Subject: Active supports for a timber shell

We are building a thin timber roof shell that is to even out its own stresses and damp its vibration in wind. Three of its four corners each need a hydraulic support that moves the corner in X, Y and Z on command. We need three supports, one set a year.

From mid-position the corner must reach any point within 150 mm, at up to 200 mm/s. Each support carries 2,500 kg with snow, plus 35 kN of thrust down the slope of the shell. Wind can lift the corner with 12 kN. The rest of the shell holds the corner's angle, so the support must not put a moment into it.

The corner is a 40 mm spruce panel that rises 55 degrees from level. Its end is 320 mm wide, and 75 mm further up the panel is 484 mm wide. In mid-position the middle of the end is 1,340 mm above a concrete floor. Each support has a bay 2.2 m wide and 2.0 m deep, hoses included, and may weigh 750 kg.

It stands outdoors in rain. If power or control fails, the corner must stay where it is. A stop must also take the pressure off the supply hoses. A fence keeps people out while it runs, but we still want the 25 mm finger gap of ISO 13854 where the cylinders close.

Our power unit gives 160 bar and 125 L/min to each support, and our cabinet 24 V DC at 12 A. The controller needs the corner's position to 1 mm. Two strain gauge cables come down the shell and must be connected too.

Your works has welding, routing, printing, turning, sheet metal, grinding and milling, with outside suppliers for castings, forgings, mouldings, heat treatment, plating and hydraulic components.

---

**1. What the corner asks for**

Payload and thrust together put 53 kN down and 20 kN to the rear on the support: 24.5 + 35 × sin 55°, and 35 × cos 55°. Their resultant is 57 kN, leaning 21° from vertical. Wind reverses the load with 12 kN. Three directions of motion need three drives, and the corner must be free to turn.

**2. Three legs that meet in one point**

- Three stacked slides would give X, Y and Z directly, but the lowest would carry the others and the side thrust as a bending moment.
- Six legs would also control the corner's angle, which the shell already holds. That doubles the cylinders and can force a moment into the timber.
- Three legs to one point carry the load almost purely along their axes.

Each leg is 1,300 mm long at mid-stroke, on feet 1,200 mm apart. No point within 150 mm changes a leg's length by more than 150 mm, so a 300 mm stroke just covers the whole sphere, with nothing to spare.

**3. Lean the tripod into the thrust**

With level feet, the rear leg would carry 46 kN at mid-position and each front leg only 8 kN. I raise the rear foot 312 mm, which tilts the plane of the feet by 17.5°, close to the load's own 21°. The rear leg then carries 26 kN and the front legs 20 kN each. The worst place is the head 150 mm to the rear, where the rear leg carries about 34 kN.

The rear foot stands on a 150 × 150 × 8 post. Two 120 × 80 × 8 beams run forward from it and brace it against the rear leg's thrust. All is S355, welded to a 12.7 mm base plate with twelve M20 anchors.

**4. Cylinder size**

- A 50 mm bore at 160 bar gives 31.4 kN, which is too little. A 63 mm bore gives 16 N/mm² × 3,117 mm² = 49.9 kN.
- The rod is 45 mm, with a 14 mm hole for the position probe. Taken as a pinned strut over the extended leg of 1,450 mm, it buckles at about 195 kN, 3.9 times the full push. A 36 mm rod would leave 1.6 times.
- The rod side pulls with 24.4 kN. Wind asks for about 8 kN at the worst place.
- Four M12 tie rods are drawn to 25 kN each, 100 kN in all, against at most 82 kN: the relief valves' 180 bar on the 76 mm seat of the barrel.

Three 25 mm guide rods beside the piston rod take bending and keep it from turning. The covers are the end stops, so the controller must brake before them.

**5. Valves on the leg, and what holds it**

At 200 mm/s a leg takes 37.4 L/min. A servo valve on the floor would work through metres of stretching hose, which is poor for damping, so each leg has its valve on a manifold at its rear cover. The piston's areas are 2.04 : 1, and the spool is cut 2 : 1 to suit.

Two normally shut seat valves lock both chambers when power fails. Relief valves at 180 bar protect the locked chambers, so a locked leg holds 56 kN of push. At that pressure 90 Shore rubber alone is too little for seals that hold up the corner. Each static radial O-ring at full pressure therefore has a 1.4 mm PTFE back-up ring on its dry side, and the one between piston and rod, which is pressed from both sides, has two. A safety relay cuts the valves, shuts the supply and opens a dump valve that vents the accumulators and the legs' pressure hoses. Nothing restarts without a reset.

The hose from the power unit lies ahead of the shut-off valve and would stay under pressure. Each support therefore comes with a vent valve for that unit, in a block between its outlet and the hose, with a way to the tank. It is normally open, and the same safety relay holds it shut. It passes 150 L/min, so it also takes the pump's 125 L/min while the motor runs down. As it stands at the unit, the model below and its list of pieces leave it off, and it must be ordered besides.

**6. Feet that swing but don't spin**

A ball at the foot would let the cylinder roll and drag its hoses. Each foot is a universal joint: a 42CrMo4 cross in two pillow blocks, with a 30 mm pin through the leg's clevis. At full push the pin's two bushes see 49.9 kN / (2 × 30 × 19) = 44 MPa.

**7. All axes through one point**

Leg ends set side by side would load the head off-centre. I nest three forks round one hub, so that all leg and pivot axes cross at the ball's centre. The front forks share one pair of 35 mm trunnions, and the rear fork reaches round them to the other pair. Each fork also swivels about its leg on a sleeve nut, because neither foot nor guided rod can turn that way.

The shell stands on a 56 mm hardened ball in phosphor bronze seats, at about 27 MPa under the 57 kN. The stud's 30 mm neck sees about 260 MPa: 20 kN at 24 mm in bending, plus 53 kN in compression. It is quenched and tempered 42CrMo4; fatigue at its 3 mm fillet is still to be worked out.

**8. Holding thin timber by its end**

A ribbed steel plate lies on the panel, and a bar welded to it takes the thrust on the end grain. Two jaws below carry the panel's weight. The 14 kN across the panel levers against the plate's far end, so the jaws carry 14 × 380 / (380 − 156) = 24 kN, 6 kN on each M12 bolt. Where the plate ends, the panel alone takes 14 × 0.38 = 5.3 kN·m. Over 600 × 40 mm that is 33 MPa, more than the 24 MPa of C24 spruce: with safety factors no grade of spruce will do, so it needs a doubler there, to be agreed with you before release.

The bolts are only 48 mm from the timber's end, so they pass through 18 mm holes and only clamp. Twenty-eight wood screws, all over 100 mm from the end, take side shear and uplift.

**9. Oil, cables and rain**

- The legs together need 112 L/min. Supply and return are DN25, and each leg has three DN12 hoses for pressure, tank and leak oil.
- Filter, accumulators, distribution block and junction box stand between the feet.
- Each leg's sensors and seat valves plug into a distributor on the leg, from which one trunk cable runs to the junction box. The strain gauges end in a box on the hub.
- A boot covers the ball. Hub, front yokes and shoe ribs have drains.

**10. Making three a year**

No pattern or die pays at this number, so every shape suits stock and general machines.

- Frame, shoe and guard plates: laser-cut, then tapped or drilled where needed.
- Post and beams: sawn from hollow section. Both cuts on a beam are parallel, so one saw setting serves.
- Cylinder covers, manifold, crosshead (C45) and hub (42CrMo4): milled, with seats that must line up bored in one set-up.
- Yokes and oil blocks: milled from aluminium 6061.
- Pistons, rods, nuts, glands and seats: turned. Piston rod, guide rods, foot pin and ball are ground and chromed.
- Sheet covers and junction box: laser-cut and folded.
- Bought: valves, probes, sensors, seals, standard bushes, accumulators, filter, hoses and screws.

**11. Assembly and service**

1. Weld and paint the frame, fit the oil blocks and junction box, then anchor it.
2. Build each leg on the bench: rear cover, tie rods, barrel, piston with rod, rod cover, gland, guide rods, manifold, probe, clevis, crosshead, yoke. Test it under pressure.
3. Bolt down the front legs and guy them by the eye bolts in their crossheads. Lower the hub with its cheeks on to them, then add the rear leg and its elbows.
4. Fit shoe, timber, screws and jaws.
5. Lay hoses and cables, fit the vent valve at the power unit, close the covers, flush, bleed and test the stop.

Four long screws release clevis and probe housing, so a probe is changed with the cylinder closed. The shell must be propped and the leg taken off its foot for it.

**12. Check against the brief**

| Target | Verdict |
|---|---|
| 150 mm any way | not shown: ±150 mm on each leg, with no margin before the stops for tolerances or braking; the cylinders, with their probes and guides, must be lengthened |
| 200 mm/s | to be tested under load; needs 112 of 125 L/min. 34 kN takes 109 of 160 bar; whether 51 bar cover the drop in valves, filter and hoses must be worked out first |
| 2,500 kg with 35 kN thrust | met at peak: 34 kN at the worst place, 49.9 kN available; missed for steady running, rated at 33.3 kN: the bore must grow to 65 mm, which takes 119 L/min, or the pressure sum must justify a higher rating |
| 12 kN uplift | met in the legs: 8 kN of 24.4 kN; timber screws to be tested |
| No moment into the corner | missed: the 14 kN across the panel acts 108 mm beyond the timber's end, which makes 14 × 0.108 = 1.5 kN·m, and friction in the ball, taken as 0.12, adds 0.12 × 57 × 0.028 = 0.2 kN·m |
| Timber and height | met in size: 40 mm thick, 320 and 484 mm wide, end at 1,341 mm for 1,340 mm; the panel's strength is open (section 8) |
| Bay 2.2 × 2.0 m | met in mid-position: about 1.9 × 1.7 m with hoses; their swing at full travel to be tested |
| 750 kg | met by estimate: about 600 kg |
| Holds without power; stop vents hoses | to be tested, on the hose from the power unit too. As shut-in oil cools, an extended leg sinks by 300 × 0.0007 = 0.2 mm per kelvin; what the shell can bear must be asked of you. The vent valve there may draw 0.7 A, which brings the safety relay's 3 A fuse to 1.7 + 0.7 = 2.4 A, just the 80% of its rating that it should carry for long |
| 25 mm finger gap | met: 27 mm between crosshead and lower guard, fully retracted |
| 24 V, 12 A | met: 248 W, 10.3 A, with the vent valve at the power unit |
| Position to 1 mm | to be tested, once the errors that the probes don't see are summed: up to 0.34 mm of end play per swivel, play in the pivots, give in the frame |
| Rain | to be tested |
| Damping in wind | not shown: we need the shell's natural frequencies to work it out |
| Two strain gauge cables | met: a plug for each on the hub's box |

Weak spots: each swivel has up to 0.34 mm of end play, which shows when a leg turns from push to pull. The legs are open, so safety while moving rests on the fence.

Two questions to you: how far may the corner sink as shut-in oil cools, and can the shell take 1.7 kN·m at its corner? Less would need a new head and shoe, with the ball nearer the timber.

The model below has no such head and shoe. We won't release the support until either you accept that moment or the ball sits nearer the timber, nor before the cylinders are lengthened and the panel's doubler is agreed.

design.py (build123d, millimetres) builds the pieces and their assembly, and ends with product, the parts list, where each made piece names the folder of its shop programs. Its other words: bodies: what moves as one, the first standing still; joins: how the copies of a body hold; joints: a tree, each at 0 in the pose drawn; stops: copies that meet at the end of a range; loops: pins that close a linkage; cables: drawn only; order: each copy with the way it comes from, and how far; show: about six seconds of the product at work; stands: false if it is held, hung or bolted down; mounted: what a wall, door or bench holds; bends: pressed aside as the other moves; part_of: the larger machine; carries: the load of its use; yearly: how many are made in a year; spec: the ratings, loads, sizes and flows of such a product; drives: what moves each axis; tools: tool points with their payload; tolerances: datums, sizes and fits that matter, by piece. Part 1 of 4:

FILE: design.py
"""Hydraulic tripod: an active support that moves one corner of a timber shell in X, Y and Z."""

import math
from typing import NamedTuple

from build123d import *


# ---------------------------------------------------------------- threads and holes

class Thread(NamedTuple):
    d: float
    pitch: float
    core: float


M3, M4, M5, M6 = Thread(3, 0.5, 2.5), Thread(4, 0.7, 3.3), Thread(5, 0.8, 4.2), Thread(6, 1, 5)
M8, M10, M12, M16 = Thread(8, 1.25, 6.8), Thread(10, 1.5, 8.5), Thread(12, 1.75, 10.2), Thread(16, 2, 14)
M16F, M18F, M20F = Thread(16, 1.5, 14.5), Thread(18, 1.5, 16.5), Thread(20, 1.5, 18.5)
M10F, M32F, M33F = Thread(10, 1, 9), Thread(32, 1, 31), Thread(33, 2, 31)
G18, G14 = Thread(9.73, 0.907, 8.8), Thread(13.16, 1.337, 11.8)  # ISO 228 pipe threads
G38, G12 = Thread(16.66, 1.337, 15), Thread(20.96, 1.814, 19)
G34, G1 = Thread(26.44, 1.814, 24.5), Thread(33.25, 2.309, 30.5)
CLEARANCE = {M3: 3.4, M4: 4.5, M5: 5.5, M6: 6.6, M8: 9, M10: 11, M12: 13, M16: 17.5}
PORT_DEPTH = {G18: 8, G14: 12, G38: 12, G12: 14, G34: 16, G1: 18, M16F: 12, M20F: 14}
COUNTERBORE = {M8: (15, 9), M10: (18, 10.5), M12: (20, 13)}
DRILL_POINT, POINTED_DRILLS = 140, 25  # wider drills are flat-bottomed
LEAD_IN = 0.8
RING_LEAD_IN, PORT_CONE = (2.5, 20), (3.4, 15)  # length and slope: for O-rings, ISO 3601-2; at a port's mouth, ISO 6149-1
ROD_LEAD_IN, BORE_LEAD_IN = (4, 15), (4.5, 15)  # for rod seals, ISO 5597; for piston seals, ISO 7425
UP, DOWN = (0, 0, 1), (0, 0, -1)
PLUS_X, MINUS_X, PLUS_Y, MINUS_Y = (1, 0, 0), (-1, 0, 0), (0, 1, 0), (0, -1, 0)
STANDING = (Align.CENTER, Align.CENTER, Align.MIN)
HANGING = (Align.CENTER, Align.CENTER, Align.MAX)


class Holes(NamedTuple):
    """Like holes that enter at spots and run along way."""
    kind: str
    spots: list
    way: tuple
    d: float
    depth: float
    thread: Thread = None
    thread_depth: float = 0
    slope: float = 0


def drilled(spots, way, d, depth):
    return Holes("drilled", spots, way, d, depth)


def tapped(spots, way, thread, thread_depth, depth=None):
    return Holes("tapped", spots, way, thread.core, depth or math.ceil(thread_depth + 3 * thread.pitch), thread, thread_depth)


def recessed(spots, way, d, depth):
    """Flat-bottomed."""
    return Holes("recessed", spots, way, d, depth)


def fitted(spots, way, d, depth):
    """H7, flat-bottomed or through, with a lead-in."""
    return Holes("fitted", spots, way, d, depth)


def reamed(spots, way, d, depth):
    """H7, with a lead-in, ending in the drill's point."""
    return Holes("reamed", spots, way, d, depth)


def coned(spots, way, d, depth, slope):
    """Narrows to d."""
    return Holes("coned", spots, way, d, depth, slope=slope)


def sealed(spots, way, d, depth):
    """H7, for a spigot that carries an O-ring."""
    return [fitted(spots, way, d, depth), coned(spots, way, d, *RING_LEAD_IN)]


def port(spots, way, thread, depth=None):
    """For the stud of a hydraulic fitting."""
    return tapped(spots, way, thread, PORT_DEPTH[thread] + math.ceil(1.5 * thread.pitch), depth)


def counterbored(spots, way, thread, depth):
    return [recessed(spots, way, *COUNTERBORE[thread]), drilled(spots, way, CLEARANCE[thread], depth)]


def point_length(d):
    return d / 2 / math.tan(math.radians(DRILL_POINT / 2)) if d <= POINTED_DRILLS else 0


def flare(length, slope):
    """What a cone gains in radius."""
    return length * math.tan(math.radians(slope))


def cut_holes(table):
    for holes in table:
        r, depth = holes.d / 2, holes.depth
        wall = [(r, 0), (r, depth), (0, depth + (0 if holes.kind in ("recessed", "fitted", "coned") else point_length(holes.d)))]
        if holes.kind == "tapped":
            full = holes.thread_depth
            wall[:2] = [(holes.thread.d / 2, 0), (holes.thread.d / 2, full), (r, full)] + [(r, depth)] * (depth > full)
        if holes.kind in ("fitted", "reamed"):
            wall[:1] = [(r + LEAD_IN, 0), (r, LEAD_IN)]
        if holes.kind == "coned":
            wall[0] = (r + flare(depth, holes.slope), 0)
        cutter = Solid.revolve(Face(Wire.make_polygon([(0, 0, 0), *((x, 0, z) for x, z in wall)])), 360, Axis.Z)
        with Locations(*(Plane(spot, z_dir=holes.way) for spot in holes.spots)):
            add(cutter, mode=Mode.SUBTRACT)


def step(d, z0, z1, mode=Mode.ADD):
    """A round step on the z axis."""
    with Locations((0, 0, z0)):
        Cylinder(d / 2, z1 - z0, align=STANDING, mode=mode)


def bore(d, z0, z1):
    step(d, z0, z1, Mode.SUBTRACT)


def taper(d0, d1, z0, z1, mode=Mode.ADD):
    with Locations((0, 0, z0)):
        Cone(d0 / 2, d1 / 2, z1 - z0, align=STANDING, mode=mode)


def groove(root, over, z0, width):
    """An outside groove down to the diameter root."""
    ring = Solid.make_cylinder(over / 2 + 1, width) - Solid.make_cylinder(root / 2, width)
    with Locations((0, 0, z0)):
        add(ring, mode=Mode.SUBTRACT)


def hexagon(flats, z0, z1, mode=Mode.ADD):
    face = Face(Wire.make_polygon([Vector(flats / math.sqrt(3), 0, z0).rotate(Axis.Z, 60 * k) for k in range(6)]))
    extrude(face, amount=z1 - z0, dir=UP, mode=mode)


def block(x0, x1, y0, y1, z0, z1, mode=Mode.ADD):
    with Locations(((x0 + x1) / 2, (y0 + y1) / 2, z0)):
        Box(abs(x1 - x0), abs(y1 - y0), z1 - z0, align=STANDING, mode=mode)


def rims(part, *circles):
    """The round edges at (diameter, z)."""
    edges = part.edges().filter_by(GeomType.CIRCLE)
    return [e for e in edges for d, z in circles if abs(e.radius - d / 2) < 0.005 and (e.arc_center - Vector(0, 0, z)).length < 0.005]


def corners(sketch, *points):
    return [v for v in sketch.vertices() for x, y in points if math.hypot(v.X - x, v.Y - y) < 0.01]


def both_x(*points):
    return [(s * p[0], *p[1:]) for p in points for s in (-1, 1)]


def both_y(*points):
    return [(p[0], s * p[1], *p[2:]) for p in points for s in (-1, 1)]


def at_z(points, z):
    return [(x, y, z) for x, y in points]


def about_x(half):
    """A whole outline from the half that lies above the x axis."""
    return [(x, -y) for x, y in half] + half[::-1]


def about_y(half):
    """A whole outline from the half that lies right of the y axis."""
    return half + [(-x, y) for x, y in half[::-1]]


# ---------------------------------------------------------------- main sizes

FOOT_SPACING, LEG, STROKE = 1200, 1300, 300  # LEG: foot pivot to head point at mid-stroke
TRAVEL = 150  # of the head point, each way
FOOT_SWING, HEAD_SWING, REAR_SWIVEL, BALL_TILT, BALL_LEAN = 17, 15, 23, 28, 20  # enough for all three legs at either end of their strokes
BORE, ROD, BAR = 63, 45, 160
PLATE, THICK_PLATE, SHEET = 12.7, 19.05, 1.52
RUNNING, SLIP = 0.08, 0.04  # play, off the shaft's diameter; a running fit has room for its plating
PIVOT_PLAY = 0.06  # of the journals in feet and head; plating leaves 0.03
PRESS, SLEEVE_PRESS = 0.05, 0.08  # interference of the bushes, and of the aluminium sleeve in the cold

PAD_X, PAD_Y, PAD_T, PAD_CHANNEL = 180, 174, 25, 3
PIVOT_HEIGHT = 65  # over the pad's channel
FOOT_Z = PLATE + PAD_T - PAD_CHANNEL + PIVOT_HEIGHT
FRONT_RISE = math.sqrt(LEG**2 - (FOOT_SPACING / 2) ** 2)
FOOT_DEPTH = FOOT_SPACING * math.sqrt(3) / 2
FRAME_TILT = math.asin(FOOT_DEPTH / 3 / FRONT_RISE)  # equal legs, the front pair upright
HEAD = Vector(0, 0, FOOT_Z + FRONT_RISE)
REAR_FOOT = Vector(0, FOOT_DEPTH * math.cos(FRAME_TILT), FOOT_Z + FOOT_DEPTH * math.sin(FRAME_TILT))
FEET = [Vector(-FOOT_SPACING / 2, 0, FOOT_Z), Vector(FOOT_SPACING / 2, 0, FOOT_Z), REAR_FOOT]

# frame
BASE_HALF, BASE_FRONT, BASE_WAIST, BASE_REAR = 850, -250, 300, 1130
BASE_WAIST_HALF, BASE_REAR_HALF = 740, 300
BASE_WINDOW, BASE_WINDOW_X = (360, 330), 220
INLET_WINDOW, INLET_WINDOW_Y = (110, 150), 610  # spanner room under the inlet coupling
PLUG_WINDOW = 80  # finger room under the cabinet's plug
ANCHOR_HOLE = 22  # M20 anchors
ANCHORS = both_x((455, -150), (690, -160), (455, 80), (765, 60), (125, 965), (125, 1080))
BEAM_W, BEAM_H, BEAM_WALL, BEAM_R = 120, 80, 8, 12
BEAM_SPLAY, BEAM_SLOPE = 30, 19
BEAM_FRONT_Y, APEX_Y = 130, 856
BEAM_APEX_X, BEAM_APEX_Z = 168, 383  # middle of the beam's top face at the apex
BEAM_PLATE_X, BEAM_PLATE_TOP = (526, 706), 148
APEX_HALF, APEX_BOTTOM, APEX_TOP = 264, 287, 412
APEX_NOTCH = [(88, 362), (96, 391), (136, 391), (136, APEX_TOP)]  # the rear leg swings into it; the plate shuts both beams, with a land for a 6 mm fillet all round
APEX_ARCH = [(60, 298), (90, APEX_BOTTOM)]  # room to draw the dump valve
POST, POST_WALL, POST_R = 150, 8, 16
SEAT_TOP = REAR_FOOT.Z - PIVOT_HEIGHT + PAD_CHANNEL - PAD_T
SEAT_FRONT_HALF, SEAT_REAR_HALF, SEAT_REAR = 230, 155, 1205
POST_LENGTH = round(SEAT_TOP - PLATE - THICK_PLATE, 2)
POST_FRONT = REAR_FOOT.Y - POST / 2
VENT, VENT_Z = 20, 50

# covers
COVER_HALF, COVER_FRONT, COVER_REAR, COVER_WING = 830, -220, 250, 130
COVER_NOTCH, COVER_NOTCH_Y, COVER_SKIRT = (500, 716), -99, 23
COVER_SPACER, SPACER_D, SPACER_WALL, COVER_STIFFENER = 26, 16, 3.5, 860
COVER_SCREWS = both_x((470, 195), (780, -160))
BEND_R = 2
STRIP_DEPTH, STRIP_GRIP, STRIP_LIP = 14, 8, 2
STRIP_L, STRIP_SEAM = 860, 2  # the middle one of three lengths
APEX_COVER_HALF, APEX_COVER_REAR, APEX_COVER_SKIRT = 232, 1225, 30
APEX_COVER_SLOT, APEX_COVER_SLOT_Y = 128, 1080
APEX_COVER_SCREWS = both_x((130, 1180), (160, 1000))
APEX_SPACER = round(APEX_TOP - SEAT_TOP, 1)

# foot joint
PIN = 30
FOOT_BUSH = (PIN, 34, 20, 38)  # bore, outside, length, flange: ISO 4379 type F
FLANGE, END_PLAY = 2, 0.4
EYE_R = 30
PILLOW_BASE, PILLOW_BASE_T, PILLOW_T, PILLOW_Y, PILLOW_BOLT_X = 140, 22, 30, 48, 55
CROSS_D, CROSS_BODY, CROSS_FLATS, CROSS_NECK, CROSS_END = 66, 26, 24, 42, 75
EAR_IN, EAR_OUT, CLEVIS_THROAT, CLEVIS_TOP = 26, 46, 50, 80
KEEPER, KEEPER_T, KEEPER_Z, KEEPER_SCREW_Y, KEEPER_SCREW_Z = (56, 22), 4.76, 11, 18, 25
PIN_ENDS, PIN_SLOT = (-47, 58), 5.2

# cylinder: stations along the leg from the foot pivot, at mid-stroke; x is outward, y sideways
SQUARE, SQUARE_R, HOUSING_WALL = 100, 10, 5
SPIGOT_SEAT, SPIGOT_H = 92, 4  # the seat cleans up the widest hollow section
SPIGOT_D = SPIGOT_SEAT - 0.1
FOOT_SCREWS, FOOT_SCREW_L = both_y(*both_x((13, 34))), 280  # clevis and housing come off the closed cylinder, to change the probe
TIE = 37  # half the tie rods' square
TIE_RODS = both_y(*both_x((TIE, TIE)))
TIE_DEPTH, TIE_TOP, TIE_THREAD = 18, 857, 24  # each rod is drawn to 25 kN, so the covers never lift
REAR_AT, REAR_L, REAR_EAR_L, REAR_SEAT = 315, 120, 55, 20
FRONT_AT, FRONT_L, FRONT_SEAT = 750, 90, 25  # fully retracted, the crosshead stays over 25 clear of all that stands on the rod cover: a finger, ISO 13854
BARREL_D, BARREL_SEAT, BARREL_END = 78, 76, 27
BARREL_AT = REAR_AT + REAR_L - REAR_SEAT
BARREL_L = FRONT_AT + FRONT_SEAT - BARREL_AT
O_CORD, O_GROOVE, O_GROOVE_DEPTH, BARREL_GROOVE_AT = 3, 4, 2.3, 8
BACKUP = 1.4  # thickness of the back-up rings, on the dry side of each static O-ring at full pressure; each widens its groove by as much
REAR_RECESS, FRONT_RECESS, RECESS_GAP = (46, 30), (52, 20), 0.6  # diameter and depth, for the piston's bosses
PROBE_D, PROBE_L, PROBE_THREAD, PROBE_HOLE = 10, 470, 25, 13
WINDOW, WINDOW_AT, DRAIN = (50, 80), 190, 6  # in the probe housing, under the guard
FRONT_HALF, FRONT_ENTRY, FRONT_ENTRY_Y, FRONT_NOSE = 56, 95, 33, (120, 17)
PIPE_X, PIPE_Y, PIPE_D, PIPE_WALL = 70, 38, 18, 4
PIPE_SOCKET, PIPE_FLOAT, PIPE_END = 17, 0.8, 22  # the pipes plug in, and float by so much at each end
PIPE_CORD, PIPE_GROOVE = 2, (15, 4, 2.7)  # root, place, width

# gland
GLAND_D, GLAND_L, GLAND_NOSE_D, GLAND_NOSE = 64, 45, 59, 20
GLAND_COLLAR_D, GLAND_COLLAR_AT, GLAND_COLLAR_SEAT = 67, 31, 24  # stepped, so that the lower O-ring clears the leak port on its way in
GLAND_AT = FRONT_AT + FRONT_L - GLAND_L
GLAND_RINGS, GLAND_SEALS, GLAND_DRAIN = {GLAND_D: 6, GLAND_COLLAR_D: 36}, (14, 32), 26
ROD_SEAL_D, ROD_SEAL_W, ROD_SEAL_GROOVE = 53, 6, 6.3  # ISO 5597
SCRAPER_AT, SCRAPER_GROOVE, SCRAPER_MOUTH, SCRAPER_H = 58, 5, 50.5, 8  # open housing, ISO 6195 A
RETAINER_D, RETAINER_T, RETAINER_NOTCH, RETAINER_SCREW_R = 108, PLATE, 14, 44

# piston and rod
PISTON_L = BARREL_L - STROKE
PISTON_D, PISTON_TAIL, PISTON_NOSE = 62.5, 18, 15
PISTON_TOP = PISTON_TAIL + PISTON_L + PISTON_NOSE
PISTON_AT = BARREL_AT + STROKE / 2 - PISTON_TAIL
BAND_ROOT, BAND_W, BANDS = 60, 10, (23, 63)
PISTON_SEAL_ROOT, PISTON_SEAL_W, PISTON_SEAL_AT, PISTON_CORD = 48, 6.3, 45, 5.3
MAGNET_D, MAGNET_T, MAGNET_SPACER_T, MAGNET_SCREWS = 33, 8, 4.76, both_x((12, 0))
PILOT, PILOT_L, RELIEF_D, RELIEF_W, STUB_THREAD = 36, 26, 30, 4, 24
PILOT_CORD, PILOT_GROOVE = 2.5, (32.2, -23, 3.3 + 2 * BACKUP)  # root, place, width; pressed from both sides, the O-ring has two back-up rings
LOCK_SCREW_AT, PILOT_MOUTH_AT = 86, 82  # the mouth is wider than the O-ring, which so clears the lock screw's hole
ROD_PLAY, ROD_BORE, ROD_TIP_D, ROD_TIP, ROD_FLATS = 0.1, 14, 28, 10, 24
ROD_AT = PISTON_AT + PISTON_TOP

# guide
GUIDE, GUIDE_BUSH_D, GUIDE_BUSH_L, GUIDE_FREE = 25, 32, 40, 27
GUIDE_PLAY = 0.1  # chrome leaves 0.06
WIPER_SEAT, WIPER_H = 5, 7  # a wiper is pressed into each open mouth of a guide's bore
INNER_GUIDES, OUTER_GUIDE = both_y((-60, 59)), (92, 0)
EAR_R = 21
EAR_BACK, EAR_SIDE, EAR_FRONT = INNER_GUIDES[1][0] - EAR_R, INNER_GUIDES[1][1] + EAR_R, -36
CROSSHEAD_AT, CROSSHEAD_T, CROSSHEAD_BACK, CROSSHEAD_TIP, GUIDE_SOCKET = 1045, 30, -91, (128, 30), 8
ROD_L = CROSSHEAD_AT - ROD_AT
ROD_TOP = CROSSHEAD_T + 78  # over the upper shoulder: the tip stands out of the sleeve nut
LONG_GUIDE_AT, SHORT_GUIDE_AT = 225, 680  # their ends are plain, and never leave the bushes and wipers
SLEEVE_BUSH_L = 20
SLEEVE_D, SLEEVE_HEAD_D, SLEEVE_HEAD, SLEEVE_AT = 44, 52, SLEEVE_BUSH_L + WIPER_SEAT, 515
GUARD_W, GUARD_T, GUARD_SCREW_Y, GUARD_THREAD = 144, 4.76, 28, 13
LOWER_GUARD, UPPER_GUARD = (140, 868), (710, 1069)
PROBE_GLAND_AT, DISTRIBUTOR_AT, DISTRIBUTOR_SCREWS = 108, 220, 80

# manifold: x from the leg's axis, z from its own station
MANIFOLD_AT, MANIFOLD_X, MANIFOLD_HALF, MANIFOLD_Z = 385, (SQUARE / 2, 120), 60, (-68, 85)
VALVE_Z, SENSOR_Z, RELIEF_Z, LEAK_Z, SUPPLY_X = -26, 8, 38, 61, 96
MANIFOLD_SCREWS = [(y, z) for z in (-55, 23) for y in (-21, 21)]
VALVE_PORTS = {"P": (21.5, 25.9), "A": (12.7, 15.5), "T": (21.5, 5.1), "B": (30.2, 15.5)}  # ISO 4401-03
VALVE_SCREWS, VALVE_MIDDLE = [(0, 0), (40.5, -0.75), (40.5, 31.75), (0, 31)], (21.5, 15.5)  # ISO 4401-03
VALVE_PIN_AT, VALVE_PIN, VALVE_PIN_HOLE = (33, 31.75), (3, 3), (4, 5)  # the valve's locating pin and its hole G, diameter and length: ISO 4401-03
VALVE_GRIP, VALVE_PORT_D, OIL_WAY = 42, 7, 8
CAVITY_ROOM, CAVITY_NOSE_D, CAVITY_DEPTH, CAVITY_LEAD_IN = 30, 14, 42, (3.5, 20)  # M20 x 1.5 cartridge cavity
HOSE_D, ELBOW_H, ELBOW_L, HOSE_END_L = 20, 22, 65, 60
MAIN_HOSE_D, MAIN_HOSE_END_L, INLET_VALVE_L, SHUT_OFF_L = 38, 95, 75, 85  # DN25: the three legs together take 112 L/min

# head: its bushes are turned, being shorter and wider in the flange than standard ones
SWIVEL_BUSH, SWIVEL_WEB, SWIVEL_PLAY = (45, 50, 24, 62), 48, 0.2  # the end play is more than web, flanges and sleeve nut can take up together
FLANGE_BAND, GRIP_BAND = 0.03, 0.04  # plus or minus: on a swivel bush's flange; on the yoke's web and the sleeve nut's grip
NUT_GRIP = SWIVEL_WEB + 2 * FLANGE + SWIVEL_PLAY
NUT_FLANGE, NUT_HEX, NUT_HEX_H, NUT_HEAD_D = 6, 41, 10, 50
YOKE_AT = CROSSHEAD_AT + CROSSHEAD_T + FLANGE
YOKE_H, YOKE_OUT, YOKE_IN, YOKE_KNEE, YOKE_TOP_IN, YOKE_SHOULDER = 105, 118, -75, 36, -46, 28
YOKE_POCKET, YOKE_POCKET_AT, YOKE_POCKET_DEPTH, YOKE_WELL = (46, 56), (82, 53), 30, 66
YOKE_DRAIN, YOKE_DRAIN_SPOT = 10, (14, 11)  # its spot face in the sloping side: diameter, and depth from the yoke's inner end
LEDGE_H, LEDGE_OUT = 12, 8
TRUNNION, HEAD_BUSH = 35, (35, 39, 18, 50)
TRUNNION_ROOT, HEAD_BUSH_MOUTH = 2.3, 2.5  # radii: at each trunnion's shoulder, and in the bush that clears it
HUB_X, HUB_Y, HUB_Z, HUB_DRAIN, GREASE_WAY_Z = 78, 46, (-44, 20), 8, -8
CHEEK_T, CHEEK_EYE, CHEEK_HALF, CHEEK_NECK, CHEEK_WAIST = 16, 38, 50, 95, 122
CHEEK_L = LEG - YOKE_AT - LEDGE_H
INNER_CHEEK = HUB_Y + FLANGE
OUTER_CHEEK = INNER_CHEEK + CHEEK_T + FLANGE
CHEEK_SCREWS, CHEEK_DOWEL = both_x((36, 28), (36, 82)), (0, 28)  # z over the yoke's underside
DOWEL, DOWEL_SEAT, DOWEL_DEPTH = 10, 9.98, 12  # m6 pins, tight in the yokes
REAR_YOKE_X, ELBOW_T, ELBOW_EYE = (-42, 75), 20, 36
ELBOW_IN = HUB_X + FLANGE
ELBOW_KNEE, ELBOW_CROOK, ELBOW_CROOK_R = (122, -88), (46, -100), 25
ELBOW_SCREWS, ELBOW_DOWEL = [(-26, 30), (26, 30), (54, 30)], (0, 30)
FRONT_TRUNNION, SIDE_TRUNNION = OUTER_CHEEK + CHEEK_T + 0.5, ELBOW_IN + ELBOW_T
END_WASHER_D, END_WASHER_T = 44, 3.04
BALL, SEAT_D, SEAT_DEPTH, SEAT_HOLE, SEAT_LIP, SEAT_MOUTH = 56, 70, 34, 12, 11, 63
OUTER_GREASE_GROOVE, INNER_GREASE_GROOVE = (66, -15, 10), (54, -14, 3)  # root, place, width
BALL_RETAINER, BALL_RETAINER_T, BALL_RETAINER_HOLE, BALL_RETAINER_SLOPE = (128, 91), 7.94, 65, 40
BALL_SCREWS = both_y(*both_x((52, 30)))
BOOT_SEAT, BOOT_RING_HOLE, BOOT_RING_T = (87, 1.6), 81, 2.28
STUD_NECK, STUD_SHANK, STUD_TAPER, STUD_TOP = 30, 42, (23, 58), 122

# shoe and shell: x across, y up the slope from the head point, z toward the underside
SHELL_SLOPE, SHELL_T, SHELL_AT, SHELL_END = 55, 40, 108, 1290
SHELL_EDGE = [(160, SHELL_AT), (242, 183), (418, 730), (645, SHELL_END)]
SHOE_BLOCK, SHOE_BLOCK_Z = 70, (66, 140)
SHOE_TIP, SHOE_END = (48, 68), (280, 380)  # the tip is cut back to clear the forks
SHOE_BAR, SHOE_RIB_END = 292, 320
SHOE_DRAIN = 12  # radius of a cope in each rib, which the welds leave open: rain runs out from between block and plate
WELD_ROOM = 10  # for the 8 mm fillets on both sides of the bar: a land on the plate, a rebate in the timber
JAW_END, JAW_SEAM = (226, 172), 3
SHOE_BOLTS, SHOE_BOLT_ROOM = [(x, SHELL_AT + 4 * M12.d) for x in (70, 140)], 18  # they only clamp the jaws: the timber's wide holes never bear on them
SHOE_SCREWS = [(x, y) for y in range(210, 346, 45) for x in (-190, -130, -70, 0, 70, 130, 190)]  # they hold the shell down, with 28 kN against 15 kN of factored wind
CLIPS = [(162, 249), (210, 471), (279, 696), (364, 924)]
CLIP_H, GAUGE_CABLE = 6, 9
GAUGE_BOX, GAUGE_BOX_Z = (76, 36), (-92, -16)

# hydraulic blocks and junction box in the opening
ACCUMULATOR_BLOCK, ACCUMULATOR_BLOCK_AT, ACCUMULATOR_GALLERY = (310, 110, 80), (-43, 320), 48
ACCUMULATOR_X, ACCUMULATOR_D, ACCUMULATOR_H = 120, 96, 104
ACCUMULATOR_BLOCK_SCREWS, ACCUMULATOR_OUTLET_X = both_y(*both_x((60, 40))), 105
FILTER_HEAD, FILTER_BOWL, FILTER_SCREWS = (80, 110, 90), (76, 150), both_y(*both_x((44, 23)))
DISTRIBUTION, DISTRIBUTION_Z = (260, 70, 160), 30
GALLERIES, REAR_PORT_X, SUPPLY_PORT_X, DUMP_VALVE_Y = {"L": 26, "P": 76, "T": 138}, -70, {"L": 40, "P": 85, "T": 40}, -11
SAFETY_VALVE_X, SAFETY_VALVE_Y = -100, 11
DISTRIBUTION_SCREWS = both_x((35, 52), (35, 102))
SADDLE_PITCH, SADDLE_SCREW, SADDLE_H = 24, 48, 30
SADDLES = [(-690, 225, 0), (690, 225, 0), (-215, 1060, 90)]  # x, y, turn
BOX, BOX_AT = (260, 380, 58.5), (318, 458)
BOX_PILLARS, PILLAR_L, SEAL_WASHER_T = both_y(*both_x((114, 160))), 60, 1
LID_PLAY, LID_SKIRT, GASKET_T, GASKET_W, CORNER_GAP = 4, 16, 6, 10, 0.2
BOX_GLANDS, BOX_GLAND_Z = [26 * k for k in range(-4, 5)], 26
BOX_PLUG_Y = 100  # in the outer side, behind the beam, where plug, backshell and hand have room
BOARD, BOARD_T, BOARD_STANDOFF = (210, 160), 1.6, 10
BOARD_SCREWS = [(x, y) for x in (-99, 0, 99) for y in (-74, 74)]
BOARD_Y, TERMINAL_H = 35, 10
TERMINALS = {"X11": (-86, 44), "X12": (-68, 60), "X6": (-37, 60), "X4": (-24, 60), "X5": (-11, 60), "X31": (8, 44), "X32": (26, 60), "X21": (62, 44), "X22": (74, 60),  # in the order of the glands
             "X1": (-84, -66), "X2": (30, -64), "X3": (-92, -12), "X7": (86, -60)}  # to the cabinet's socket and the safety relay
RELAY, RELAY_AT, RELAY_LUG = (99, 114.5, 22.5), (25, -122), 2.5
RELAY_SCREWS = both_x((RELAY[0] / 2 + 7, 0))


# ---------------------------------------------------------------- frames of reference

def leg_plane(foot):
    along = (HEAD - foot).normalized()
    return Plane(foot, x_dir=Vector(UP) - along * along.Z, z_dir=along)


LEGS = [leg_plane(foot) for foot in FEET]
PADS = [Plane(leg.origin, x_dir=leg.y_dir.cross(Vector(UP)), z_dir=UP) for leg in LEGS]
SHELL_SIN, SHELL_COS = math.sin(math.radians(SHELL_SLOPE)), math.cos(math.radians(SHELL_SLOPE))
SHELL = Plane(HEAD, x_dir=PLUS_X, z_dir=(0, -SHELL_SIN, -SHELL_COS))
BEAM_TOP_NORMAL = Vector(UP).rotate(Axis.X, BEAM_SLOPE)


def beam_plane(side):
    """On the beam's axis where it meets the apex plate; z runs down to the foot."""
    along = Vector(MINUS_Y).rotate(Axis.Z, side * BEAM_SPLAY).rotate(Axis.X, BEAM_SLOPE)
    on_axis = Vector(side * BEAM_APEX_X, APEX_Y, BEAM_APEX_Z) - BEAM_TOP_NORMAL * BEAM_H / 2
    return Plane(on_axis + along * ((APEX_Y - on_axis.Y) / along.Y), x_dir=(BEAM_TOP_NORMAL * side).cross(along), z_dir=along)


BEAM_L = (BEAM_FRONT_Y - APEX_Y) / beam_plane(1).z_dir.Y
BEAM_CUT = Vector(beam_plane(1).x_dir.Y, beam_plane(1).y_dir.Y, beam_plane(1).z_dir.Y)  # normal of both saw cuts


# ---------------------------------------------------------------- frame

def turned_by(x, y, angle, points):
    return [(x + v.X, y + v.Y) for v in (Vector(*p).rotate(Axis.Z, angle) for p in points)]


def shifted(origin, points):
    return turned_by(*origin, 0, points)


SADDLE_SCREWS = [p for saddle in SADDLES for p in turned_by(*saddle, both_y((0, SADDLE_SCREW)))]
BASE_COVER_HOLES = [tapped(at_z(COVER_SCREWS, PLATE), DOWN, M8, PLATE, PLATE)]
BASE_HOLES = [
    tapped(at_z(SADDLE_SCREWS + shifted(ACCUMULATOR_BLOCK_AT, ACCUMULATOR_BLOCK_SCREWS), PLATE), DOWN, M8, PLATE, PLATE),
    tapped(at_z(shifted(BOX_AT, BOX_PILLARS), PLATE), DOWN, M6, PLATE, PLATE),
]


def base_plate_blank():
    with BuildSketch() as blank:
        Polygon(*about_y([(BASE_HALF, BASE_FRONT), (BASE_HALF, COVER_WING), (BASE_WAIST_HALF, BASE_WAIST), (BASE_REAR_HALF, BASE_REAR)]), align=None)
        fillet(blank.vertices(), 6)
        with Locations(*both_x((BASE_WINDOW_X, 0))):
            RectangleRounded(*BASE_WINDOW, 40, mode=Mode.SUBTRACT)
        with Locations((ACCUMULATOR_BLOCK_AT[0] - (ACCUMULATOR_BLOCK[0] + FILTER_HEAD[0]) / 2, INLET_WINDOW_Y)):
            RectangleRounded(*INLET_WINDOW, 20, mode=Mode.SUBTRACT)
        with Locations((BOX_AT[0] + BOX[0] / 2 + PLUG_WINDOW / 2 + 5, BOX_AT[1] + BOX_PLUG_Y)):
            RectangleRounded(PLUG_WINDOW, PLUG_WINDOW, 20, mode=Mode.SUBTRACT)
        with Locations(*ANCHORS, (0, REAR_FOOT.Y)):  # the last one drains the post
            Circle(ANCHOR_HOLE / 2, mode=Mode.SUBTRACT)
    return blank.sketch


def make_base_plate():
    with BuildPart() as part:
        extrude(base_plate_blank(), amount=PLATE)
        cut_holes(BASE_HOLES + BASE_COVER_HOLES)
    return part.part


def box_section(w, h, wall, r):
    with BuildSketch() as section:
        RectangleRounded(w, h, r)
        RectangleRounded(w - 2 * wall, h - 2 * wall, r - wall, mode=Mode.SUBTRACT)
    return section.sketch


def make_side_beam():
    with BuildPart() as part:
        extrude(box_section(BEAM_W, BEAM_H, BEAM_WALL, BEAM_R), amount=BEAM_L + BEAM_W, both=True)
        split(bisect_by=Plane((0, 0, 0), z_dir=-BEAM_CUT))
        split(bisect_by=Plane((0, 0, BEAM_L), z_dir=BEAM_CUT))
    return part.part


def beam_plate_blank():
    with BuildSketch() as blank:
        Rectangle(BEAM_PLATE_X[1] - BEAM_PLATE_X[0], BEAM_PLATE_TOP - PLATE, align=(Align.CENTER, Align.MIN))
        fillet(blank.vertices().group_by(Axis.Y)[-1], 10)
        with Locations((0, VENT_Z)):  # vents and drains the beam
            Circle(VENT / 2, mode=Mode.SUBTRACT)
    return blank.sketch


def make_beam_plate():
    with BuildPart() as part:
        extrude(beam_plate_blank(), amount=THICK_PLATE)
    return part.part


def apex_plate_blank():
    with BuildSketch() as blank:
        Polygon(*shifted((0, -APEX_BOTTOM), about_y([*APEX_ARCH, (APEX_HALF, APEX_BOTTOM), (APEX_HALF, APEX_TOP), *APEX_NOTCH[::-1]])), align=None)
        fillet(blank.vertices(), 10)
    return blank.sketch


def make_apex_plate():
    with BuildPart() as part:
        extrude(apex_plate_blank(), amount=THICK_PLATE)
    return part.part


POST_HOLES = [tapped([(x, -POST / 2, DISTRIBUTION_Z + z - PLATE) for x, z in DISTRIBUTION_SCREWS], PLUS_Y, M8, POST_WALL, POST_WALL)]


def make_post():
    with BuildPart() as part:
        extrude(box_section(POST, POST, POST_WALL, POST_R), amount=POST_LENGTH)
        cut_holes(POST_HOLES)
    return part.part


SEAT_PLATE_HOLES = [tapped(at_z(shifted((0, -REAR_FOOT.Y), APEX_COVER_SCREWS), THICK_PLATE), DOWN, M8, THICK_PLATE, THICK_PLATE)]


def seat_plate_blank():
    with BuildSketch() as blank:
        front, rear = APEX_Y + THICK_PLATE - REAR_FOOT.Y, SEAT_REAR - REAR_FOOT.Y
        Polygon(*about_y([(SEAT_FRONT_HALF, front), (SEAT_REAR_HALF, rear)]), align=None)
        fillet(blank.vertices().group_by(Axis.Y)[-1], 15)
    return blank.sketch


def make_seat_plate():
    with BuildPart() as part:
        extrude(seat_plate_blank(), amount=THICK_PLATE)
        cut_holes(SEAT_PLATE_HOLES)
    return part.part


PILLOW_BOLTS = both_y(*both_x((PILLOW_BOLT_X, PILLOW_Y + PILLOW_T / 2)))
PAD_FLOOR, PAD_CHANNEL_W = PAD_T - PAD_CHANNEL, PILLOW_BASE + 0.2
PAD_HOLES = [tapped(at_z(PILLOW_BOLTS, PAD_FLOOR), DOWN, M16, PAD_FLOOR, PAD_FLOOR)]


def make_foot_pad():
    with BuildPart() as part:
        Box(PAD_X, PAD_Y, PAD_T, align=STANDING)
        with Locations((0, 0, PAD_FLOOR)):  # the channel locates both pillow blocks and takes their shear
            Box(PAD_CHANNEL_W, PAD_Y, PAD_CHANNEL, align=STANDING, mode=Mode.SUBTRACT)
        cut_holes(PAD_HOLES)
    return part.part


# ---------------------------------------------------------------- covers

FOLD = BEND_R + SHEET


def skirt(edge, length, height, down=True):
    """A flange of the sheet z = 0 to SHEET, folded at the plane edge (x outward, origin on the outer face)."""
    bend, wall = (Align.MIN, Align.MAX) if down else (Align.MAX, Align.MIN)
    with BuildSketch(edge) as section:
        with Locations((-FOLD, -BEND_R if down else FOLD)):
            Circle(FOLD)
            Circle(BEND_R, mode=Mode.SUBTRACT)
            Rectangle(2 * FOLD, 2 * FOLD, align=(Align.MIN, bend), mode=Mode.INTERSECT)
            with Locations((BEND_R, 0)):
                Rectangle(SHEET, height - FOLD, align=(Align.MIN, wall))
    extrude(section.sketch, amount=length / 2, both=True)


def edge_at(x, y, out):
    return Plane((x, y, 0), x_dir=out, z_dir=Vector(out).cross(Vector(UP)))


def front_cover_face():
    with BuildSketch() as face:
        inner, outer = COVER_NOTCH
        Polygon(*about_y([(COVER_HALF - FOLD, COVER_FRONT), (COVER_HALF - FOLD, COVER_WING), (outer, COVER_WING), (outer, COVER_NOTCH_Y), (inner, COVER_NOTCH_Y), (inner, COVER_REAR - FOLD)]), align=None)
        fillet([v for v in face.vertices() if abs(v.X) < outer + 1], 10)
        with Locations(*COVER_SCREWS):
            Circle(CLEARANCE[M8] / 2, mode=Mode.SUBTRACT)
    return face.sketch


COVER_SKIRT_SPAN = (COVER_FRONT, COVER_WING)


def make_front_cover():
    with BuildPart() as part:
        extrude(front_cover_face(), amount=SHEET)
        for side in (-1, 1):
            skirt(edge_at(side * COVER_HALF, sum(COVER_SKIRT_SPAN) / 2, (side, 0, 0)), COVER_SKIRT_SPAN[1] - COVER_SKIRT_SPAN[0], COVER_SKIRT)
        skirt(edge_at(0, COVER_REAR, PLUS_Y), COVER_STIFFENER, COVER_SKIRT)
    return part.part


END_STRIP_L = math.floor(COVER_HALF - FOLD - STRIP_L / 2 - STRIP_SEAM)
STRIP_SECTION = [(0, 0), (4, 0), (STRIP_DEPTH - STRIP_GRIP, COVER_SPACER - STRIP_LIP), (STRIP_DEPTH, COVER_SPACER - STRIP_LIP), (STRIP_DEPTH, COVER_SPACER + 0.15),
                 (STRIP_DEPTH - STRIP_GRIP, COVER_SPACER), (STRIP_DEPTH - STRIP_GRIP, COVER_SPACER + SHEET), (STRIP_DEPTH, COVER_SPACER + SHEET - 0.15),
                 (STRIP_DEPTH, COVER_SPACER + SHEET + STRIP_LIP), (2, COVER_SPACER + SHEET + STRIP_LIP), (0, COVER_SPACER + SHEET)]


def strip(length):
    with BuildPart() as part:
        with BuildSketch(Plane.YZ):
            Polygon(*STRIP_SECTION, align=None)
        extrude(amount=length / 2, both=True)
    return part.part


def make_edge_strip():
    return strip(STRIP_L)


def make_end_strip():
    return strip(END_STRIP_L)


def apex_cover_face():
    with BuildSketch() as face:
        Polygon(*about_y([(APEX_COVER_SLOT, APEX_COVER_SLOT_Y), (APEX_COVER_SLOT, APEX_Y), (APEX_COVER_HALF, APEX_Y), (APEX_COVER_HALF, APEX_COVER_REAR - FOLD)]), align=None)
        fillet([v for v in face.vertices() if v.Y < APEX_COVER_SLOT_Y + 1], 8)
        with Locations(*APEX_COVER_SCREWS):
            Circle(CLEARANCE[M8] / 2, mode=Mode.SUBTRACT)
    return face.sketch.translate((0, -APEX_Y, 0))


def make_apex_cover():
    with BuildPart() as part:
        extrude(apex_cover_face(), amount=SHEET)
        skirt(edge_at(0, APEX_COVER_REAR - APEX_Y, PLUS_Y), 2 * APEX_COVER_HALF, APEX_COVER_SKIRT)
    return part.part


def make_ring(inside, outside, length):
    with BuildPart() as part:
        step(outside, 0, length)
        bore(inside, 0, length)
    return part.part


def make_cover_spacer():
    return make_ring(SPACER_D - 2 * SPACER_WALL, SPACER_D, COVER_SPACER)


def make_apex_spacer():
    return make_ring(SPACER_D - 2 * SPACER_WALL, SPACER_D, APEX_SPACER)


# ---------------------------------------------------------------- foot joint

PILLOW_HOLES = [
    fitted([(0, 0, PILLOW_T)], DOWN, FOOT_BUSH[1], PILLOW_T),
    drilled(both_x((PILLOW_BOLT_X, -PIVOT_HEIGHT, PILLOW_T / 2)), PLUS_Y, CLEARANCE[M16], PILLOW_BASE_T),
]


def make_pillow_block():
    """Lying on its side; the bush goes in from z = PILLOW_T."""
    with BuildPart() as part:
        with BuildSketch() as side:
            with Locations((0, -PIVOT_HEIGHT)):
                Rectangle(PILLOW_BASE, PILLOW_BASE_T, align=(Align.CENTER, Align.MIN))
                Rectangle(2 * EYE_R, PIVOT_HEIGHT, align=(Align.CENTER, Align.MIN))
            Circle(EYE_R)
            fillet(corners(side, *both_x((EYE_R, PILLOW_BASE_T - PIVOT_HEIGHT))), 10)
            chamfer(corners(side, *both_x((PILLOW_BASE / 2, -PIVOT_HEIGHT))), LEAD_IN)
        extrude(amount=PILLOW_T)
        cut_holes(PILLOW_HOLES)
    return part.part


CROSS_SHOULDER = PILLOW_Y - FLANGE - END_PLAY / 2
CROSS_FACE = CROSS_FLATS - END_PLAY / 2
CROSS_HOLES = [fitted([(CROSS_FACE, 0, 0)], MINUS_X, FOOT_BUSH[1], 2 * CROSS_FACE), fitted([(-CROSS_FACE, 0, 0)], PLUS_X, FOOT_BUSH[1], 1)]


def cross_blank():
    with BuildPart() as part:
        step(PIN - PIVOT_PLAY, -CROSS_END, CROSS_END)
        step(CROSS_NECK, -CROSS_SHOULDER, CROSS_SHOULDER)
        step(CROSS_D, -CROSS_BODY, CROSS_BODY)
        chamfer(rims(part, *both_y((PIN - PIVOT_PLAY, CROSS_END), (CROSS_D, CROSS_BODY))), 1)
    return part.part


def make_cross():
    with BuildPart() as part:
        add(cross_blank())
        Box(2 * CROSS_FACE, 2 * CROSS_D, 3 * CROSS_END, mode=Mode.INTERSECT)
        cut_holes(CROSS_HOLES)
    return part.part


def foot_pin_blank():
    with BuildPart() as part:
        step(PIN - PIVOT_PLAY, *PIN_ENDS)
        chamfer(rims(part, *((PIN - PIVOT_PLAY, z) for z in PIN_ENDS)), 1)
    return part.part


PIN_SLOT_AT = (EAR_OUT - 0.2, EAR_OUT - 0.2 + PIN_SLOT)


def make_foot_pin():
    with BuildPart() as part:
        add(foot_pin_blank())
        block(KEEPER_Z - 0.1, PIN, -PIN, PIN, *PIN_SLOT_AT, Mode.SUBTRACT)
    return part.part


def keeper_blank():
    with BuildSketch() as blank:
        RectangleRounded(*KEEPER, 3, align=(Align.CENTER, Align.MIN))
        with Locations(*both_x((KEEPER_SCREW_Y, KEEPER_SCREW_Z - KEEPER_Z))):
            Circle(CLEARANCE[M6] / 2, mode=Mode.SUBTRACT)
    return blank.sketch


def make_keeper():
    with BuildPart() as part:
        extrude(keeper_blank(), amount=KEEPER_T)
    return part.part


KEEPER_SCREWS = both_y((EAR_OUT, KEEPER_SCREW_Y, KEEPER_SCREW_Z))
CLEVIS_HOLES = [
    drilled(at_z(FOOT_SCREWS, CLEVIS_TOP + SPIGOT_H), DOWN, CLEARANCE[M12], CLEVIS_TOP + SPIGOT_H - CLEVIS_THROAT),
    recessed(at_z(FOOT_SCREWS, CLEVIS_THROAT), UP, *COUNTERBORE[M12]),
    fitted([(EAR_OUT, 0, 0)], MINUS_X, PIN, 2 * EAR_OUT),
    tapped(KEEPER_SCREWS, MINUS_X, M6, 13),
]


def make_clevis():
    with BuildPart() as part:
        with BuildSketch(Plane.XY.offset(CLEVIS_THROAT)):
            RectangleRounded(SQUARE, SQUARE, SQUARE_R)
        extrude(amount=CLEVIS_TOP - CLEVIS_THROAT)
        with BuildSketch(Plane.YZ.offset(EAR_IN), Plane.YZ.offset(-EAR_OUT)):
            Rectangle(2 * EYE_R, CLEVIS_THROAT, align=(Align.CENTER, Align.MIN))
            Circle(EYE_R)
        extrude(amount=EAR_OUT - EAR_IN)
        step(SPIGOT_D, CLEVIS_TOP, CLEVIS_TOP + SPIGOT_H)
        chamfer(rims(part, (SPIGOT_D, CLEVIS_TOP + SPIGOT_H)), LEAD_IN)
        cut_holes(CLEVIS_HOLES)
    return part.part


# ---------------------------------------------------------------- cylinder

HOUSING_L = REAR_AT - CLEVIS_TOP
HOUSING_HOLES = [
    tapped([(SQUARE / 2, 0, PROBE_GLAND_AT - CLEVIS_TOP)], MINUS_X, M16F, HOUSING_WALL, HOUSING_WALL),
    tapped([(SQUARE / 2, 0, DISTRIBUTOR_AT + s * DISTRIBUTOR_SCREWS - CLEVIS_TOP) for s in (-1, 1)], MINUS_X, M4, HOUSING_WALL, HOUSING_WALL),
    drilled([(-SQUARE / 2, 0, SPIGOT_H + DRAIN / 2)], PLUS_X, DRAIN, HOUSING_WALL),
]
SPIGOT_SEAT_DEPTH = SPIGOT_H + 1


def housing_window():
    """The probe's plug is reached through it."""
    with BuildSketch(Plane.YZ.offset(-SQUARE / 2)) as window:
        with Locations((0, WINDOW_AT - CLEVIS_TOP)):
            RectangleRounded(*WINDOW, 12)
    return window.sketch


def make_probe_housing():
    with BuildPart() as part:
        extrude(box_section(SQUARE, SQUARE, HOUSING_WALL, SQUARE_R), amount=HOUSING_L)
        extrude(housing_window(), amount=HOUSING_WALL, dir=PLUS_X, mode=Mode.SUBTRACT)
        for z in (0, HOUSING_L - SPIGOT_SEAT_DEPTH):
            bore(SPIGOT_SEAT, z, z + SPIGOT_SEAT_DEPTH)
        cut_holes(HOUSING_HOLES)
    return part.part


def guide_bores(top, length):
    """Wiper and bush from above, and a second wiper from below."""
    spots = at_z(INNER_GUIDES, top)
    return [fitted(spots, DOWN, GUIDE_BUSH_D, WIPER_SEAT + GUIDE_BUSH_L), recessed(spots, DOWN, GUIDE_FREE, length), fitted(at_z(INNER_GUIDES, top - length), UP, GUIDE_BUSH_D, WIPER_SEAT)]


def guard_screws(x, z):
    return both_y((x, GUARD_SCREW_Y, z))


def ear_outline(side):
    """The half outline of the ears that hold the inner guide rods, on a cover whose side is at y = side."""
    return [(EAR_BACK, EAR_SIDE), (EAR_FRONT, EAR_SIDE), (EAR_FRONT + EAR_SIDE - side, side)]


REAR_GUARD_Z, FRONT_GUARD_Z = REAR_L - REAR_EAR_L / 2, FRONT_L / 2
FOOT_SCREW_AT = CLEVIS_THROAT + COUNTERBORE[M12][1]
REAR_COVER_HOLES = [
    *sealed([(0, 0, REAR_L)], DOWN, BARREL_SEAT, REAR_SEAT),
    recessed([(0, 0, REAR_L - REAR_SEAT)], DOWN, *REAR_RECESS),
    *guide_bores(REAR_L, REAR_EAR_L),
    tapped(at_z(TIE_RODS, REAR_L), DOWN, M12, TIE_DEPTH + 3),
    tapped(at_z(FOOT_SCREWS, -SPIGOT_H), UP, M12, FOOT_SCREW_AT + FOOT_SCREW_L - REAR_AT + SPIGOT_H + 3),
    tapped([(0, 0, -SPIGOT_H)], UP, M18F, PROBE_THREAD + 3, SPIGOT_H + REAR_L - REAR_SEAT - REAR_RECESS[1] + 1),  # position probe
    coned([(0, 0, -SPIGOT_H)], UP, M18F.d, *PORT_CONE),
    drilled([(SQUARE / 2, 0, MANIFOLD_AT + SENSOR_Z - REAR_AT)], MINUS_X, OIL_WAY, SQUARE / 2 - REAR_RECESS[0] / 2 + 2),
    tapped([(SQUARE / 2, y, MANIFOLD_AT + z - REAR_AT) for y, z in MANIFOLD_SCREWS], MINUS_X, M8, 22),
    tapped(guard_screws(EAR_BACK, REAR_GUARD_Z), PLUS_X, M6, GUARD_THREAD),
]

def make_rear_cover():
    with BuildPart() as part:
        with BuildSketch():
            RectangleRounded(SQUARE, SQUARE, SQUARE_R)
        extrude(amount=REAR_L)
        with BuildSketch(Plane.XY.offset(REAR_L - REAR_EAR_L)) as ears:
            Polygon(*about_x(ear_outline(SQUARE / 2) + [(SQUARE / 2 - SQUARE_R, SQUARE / 2)]), align=None)
            fillet(corners(ears, *both_y((EAR_BACK, EAR_SIDE))), EAR_R)
            fillet(corners(ears, *both_y(*ear_outline(SQUARE / 2)[1:])), 16)
        extrude(amount=REAR_EAR_L)
        step(SPIGOT_D, -SPIGOT_H, 0)
        chamfer(rims(part, (SPIGOT_D, -SPIGOT_H)), LEAD_IN)
        cut_holes(REAR_COVER_HOLES)
    return part.part


BARREL_GROOVES = (BARREL_GROOVE_AT, BARREL_L - BARREL_GROOVE_AT - O_GROOVE)
BARREL_BACKUPS = (BARREL_GROOVES[0] + O_GROOVE, BARREL_GROOVES[1] - BACKUP)


def make_barrel():
    with BuildPart() as part:
        step(BARREL_SEAT - RUNNING, 0, BARREL_L)
        step(BARREL_D, BARREL_END, BARREL_L - BARREL_END)
        bore(BORE, 0, BARREL_L)
        chamfer(rims(part, *((BARREL_SEAT - RUNNING, z) for z in (0, BARREL_L))), 1)
        cut_holes([coned([(0, 0, 0)], UP, BORE, *BORE_LEAD_IN), coned([(0, 0, BARREL_L)], DOWN, BORE, *BORE_LEAD_IN)])
        for z in (BARREL_GROOVES[0], BARREL_BACKUPS[1]):
            groove(BARREL_SEAT - 2 * O_GROOVE_DEPTH, BARREL_D, z, O_GROOVE + BACKUP)
    return part.part


PIPE_ANGLE = math.atan2(PIPE_Y, PIPE_X)
ROD_PORT_Z, LEAK_PORT_Z = FRONT_SEAT + FRONT_RECESS[1] / 2, FRONT_L - GLAND_L + GLAND_DRAIN


def radial_port(side, z, to_d):
    """A pipe's port in the rod cover's underside, and the plugged drilling that leads from it to the axis."""
    out = Vector(math.cos(PIPE_ANGLE), side * math.sin(PIPE_ANGLE), 0)
    mouth, way, pipe = [tuple(out * FRONT_ENTRY + Vector(0, 0, z))], tuple(-out), [(PIPE_X, side * PIPE_Y, 0)]
    return [port(mouth, way, G18, FRONT_ENTRY - to_d / 2 + 1), *sealed(pipe, UP, PIPE_D, PIPE_SOCKET), drilled(pipe, UP, 10, z)]


ROD_PORT, LEAK_PORT = radial_port(1, ROD_PORT_Z, FRONT_RECESS[0]), radial_port(-1, LEAK_PORT_Z, GLAND_COLLAR_D)
RETAINER_SCREWS = [p for k in range(4) for p in turned_by(0, 0, 90 * k, [(RETAINER_SCREW_R, 0)])]
ROD_COVER_HOLES = [
    *sealed([(0, 0, FRONT_L)], DOWN, GLAND_COLLAR_D, GLAND_COLLAR_SEAT),
    *sealed([(0, 0, FRONT_L - GLAND_COLLAR_SEAT)], DOWN, GLAND_D, GLAND_L - GLAND_COLLAR_SEAT),
    tapped(at_z(RETAINER_SCREWS, FRONT_L), DOWN, M8, 15),
    recessed([(0, 0, FRONT_L - GLAND_L)], DOWN, *FRONT_RECESS),
    *sealed([(0, 0, 0)], UP, BARREL_SEAT, FRONT_SEAT),
    *guide_bores(FRONT_L, FRONT_L),
    fitted([(*OUTER_GUIDE, FRONT_L)], DOWN, SLEEVE_D, FRONT_L),
    drilled(at_z(TIE_RODS, FRONT_L), DOWN, CLEARANCE[M12], FRONT_L),
    *ROD_PORT, *LEAK_PORT,
    tapped(guard_screws(EAR_BACK, FRONT_GUARD_Z), PLUS_X, M6, GUARD_THREAD),
]


def make_rod_cover():
    entry = [((FRONT_ENTRY - y * math.sin(PIPE_ANGLE)) / math.cos(PIPE_ANGLE), y) for y in (FRONT_HALF, FRONT_ENTRY_Y)]
    with BuildPart() as part:
        with BuildSketch() as outline:
            Polygon(*about_x(ear_outline(FRONT_HALF) + entry + [FRONT_NOSE]), align=None)
            fillet(corners(outline, *both_y((EAR_BACK, EAR_SIDE))), EAR_R)
            fillet(corners(outline, *both_y(*ear_outline(FRONT_HALF)[1:], entry[1], FRONT_NOSE)), 16)
        extrude(amount=FRONT_L)
        cut_holes(ROD_COVER_HOLES)
    return part.part


GLAND_HOLES = [drilled([(GLAND_D / 2, 0, GLAND_DRAIN)], MINUS_X, 3, 9)]


def gland_blank():
    top = GLAND_L + GLAND_NOSE
    with BuildPart() as part:
        step(GLAND_D - RUNNING, 0, GLAND_COLLAR_AT)
        step(GLAND_COLLAR_D - RUNNING, GLAND_COLLAR_AT, GLAND_L)
        step(GLAND_NOSE_D, GLAND_L, top)
        bore(ROD, 0, top)
        chamfer(rims(part, (GLAND_D - RUNNING, 0), (GLAND_COLLAR_D - RUNNING, GLAND_COLLAR_AT), (GLAND_NOSE_D, top), (ROD, 0)), 1)
        for d, z in GLAND_RINGS.items():
            groove(d - 2 * O_GROOVE_DEPTH, d, z, O_GROOVE + BACKUP * (d == GLAND_D))  # the collar's O-ring only holds leak oil
        for z in GLAND_SEALS:
            bore(ROD_SEAL_D, z, z + ROD_SEAL_GROOVE)
        bore(ROD + 4, GLAND_DRAIN - 2, GLAND_DRAIN + 2)
        bore(ROD_SEAL_D, SCRAPER_AT, SCRAPER_AT + SCRAPER_GROOVE)
        bore(SCRAPER_MOUTH, SCRAPER_AT, top)
    return part.part


def make_gland():
    with BuildPart() as part:
        add(gland_blank())
        cut_holes(GLAND_HOLES)
    return part.part


def retainer_blank():
    """Passes the tie nuts, so that the gland comes out while they stay tight."""
    with BuildSketch() as blank:
        Circle(RETAINER_D / 2)
        with Locations(*TIE_RODS):
            Circle(RETAINER_NOTCH, mode=Mode.SUBTRACT)
        fillet([v for v in blank.vertices() if min(abs(v.X), abs(v.Y)) > 1], 3)
        Circle(GLAND_NOSE_D / 2 + 0.3, mode=Mode.SUBTRACT)
    return blank.sketch


RETAINER_HOLES = [drilled(at_z(RETAINER_SCREWS, RETAINER_T), DOWN, CLEARANCE[M8], RETAINER_T)]


def make_retainer():
    with BuildPart() as part:
        extrude(retainer_blank(), amount=RETAINER_T)
        cut_holes(RETAINER_HOLES)
    return part.part


TIE_AT = REAR_AT + REAR_L - TIE_DEPTH
TIE_L = TIE_TOP - TIE_AT


def make_tie_rod():
    with BuildPart() as part:
        step(M12.d, 0, TIE_L)
        chamfer(part.edges().filter_by(GeomType.CIRCLE), 1.2)
    return part.part


PISTON_THREAD = (PISTON_TOP - PILOT_L - RELIEF_W - STUB_THREAD, PISTON_TOP - PILOT_L)
PISTON_FLOOR = PISTON_THREAD[0] - 6
PISTON_HOLES = [
    tapped(at_z(MAGNET_SCREWS, PISTON_TAIL), UP, M4, 9),
    tapped([((FRONT_RECESS[0] - RECESS_GAP) / 2, 0, LOCK_SCREW_AT)], MINUS_X, M6, 8.5, 8.5),
]


def piston_blank():
    tail, nose = REAR_RECESS[0] - RECESS_GAP, FRONT_RECESS[0] - RECESS_GAP
    with BuildPart() as part:
        step(tail, 0, PISTON_TAIL)
        step(PISTON_D, PISTON_TAIL, PISTON_TAIL + PISTON_L)
        step(nose, PISTON_TAIL + PISTON_L, PISTON_TOP)
        bore(PROBE_HOLE, 0, PISTON_TOP)
        bore(MAGNET_D + 0.5, 0, PISTON_TAIL)
        bore(M33F.d, PISTON_FLOOR, PISTON_TOP)
        bore(M33F.d + 1, PISTON_FLOOR, PISTON_THREAD[0])
        bore(PILOT, PISTON_THREAD[1], PISTON_TOP)
        bore(PILOT + 2 * flare(*RING_LEAD_IN), PILOT_MOUTH_AT, PISTON_TOP)
        cut_holes([coned([(0, 0, PILOT_MOUTH_AT)], DOWN, PILOT, *RING_LEAD_IN)])
        chamfer(rims(part, (tail, 0), (nose, PISTON_TOP), (PISTON_D, PISTON_TAIL), (PISTON_D, PISTON_TAIL + PISTON_L)), 1)
        for z in BANDS:
            groove(BAND_ROOT, PISTON_D, z, BAND_W)
        groove(PISTON_SEAL_ROOT, PISTON_D, PISTON_SEAL_AT, PISTON_SEAL_W)
    return part.part


def make_piston():
    with BuildPart() as part:
        add(piston_blank())
        cut_holes(PISTON_HOLES)
    return part.part


def magnet_spacer_blank():
    with BuildSketch() as blank:
        Circle(MAGNET_D / 2)
        Circle(PROBE_HOLE / 2, mode=Mode.SUBTRACT)
    return blank.sketch


MAGNET_SPACER_HOLES = [drilled(at_z(MAGNET_SCREWS, MAGNET_SPACER_T), DOWN, CLEARANCE[M4], MAGNET_SPACER_T)]


def make_magnet_spacer():
    with BuildPart() as part:
        extrude(magnet_spacer_blank(), amount=MAGNET_SPACER_T)
        cut_holes(MAGNET_SPACER_HOLES)
    return part.part


ROD_LOWER_THREAD = (-PILOT_L - RELIEF_W - STUB_THREAD, -PILOT_L - RELIEF_W)
ROD_UPPER_THREAD = (ROD_L + CROSSHEAD_T - 2 + RELIEF_W, ROD_L + ROD_TOP - ROD_TIP)
ROD_TIP_AT = (ROD_UPPER_THREAD[1], ROD_L + ROD_TOP)
ROD_HOLES = [port([(0, 0, ROD_TIP_AT[1])], DOWN, M16F)]  # the highest point of the rear chamber, where it is bled
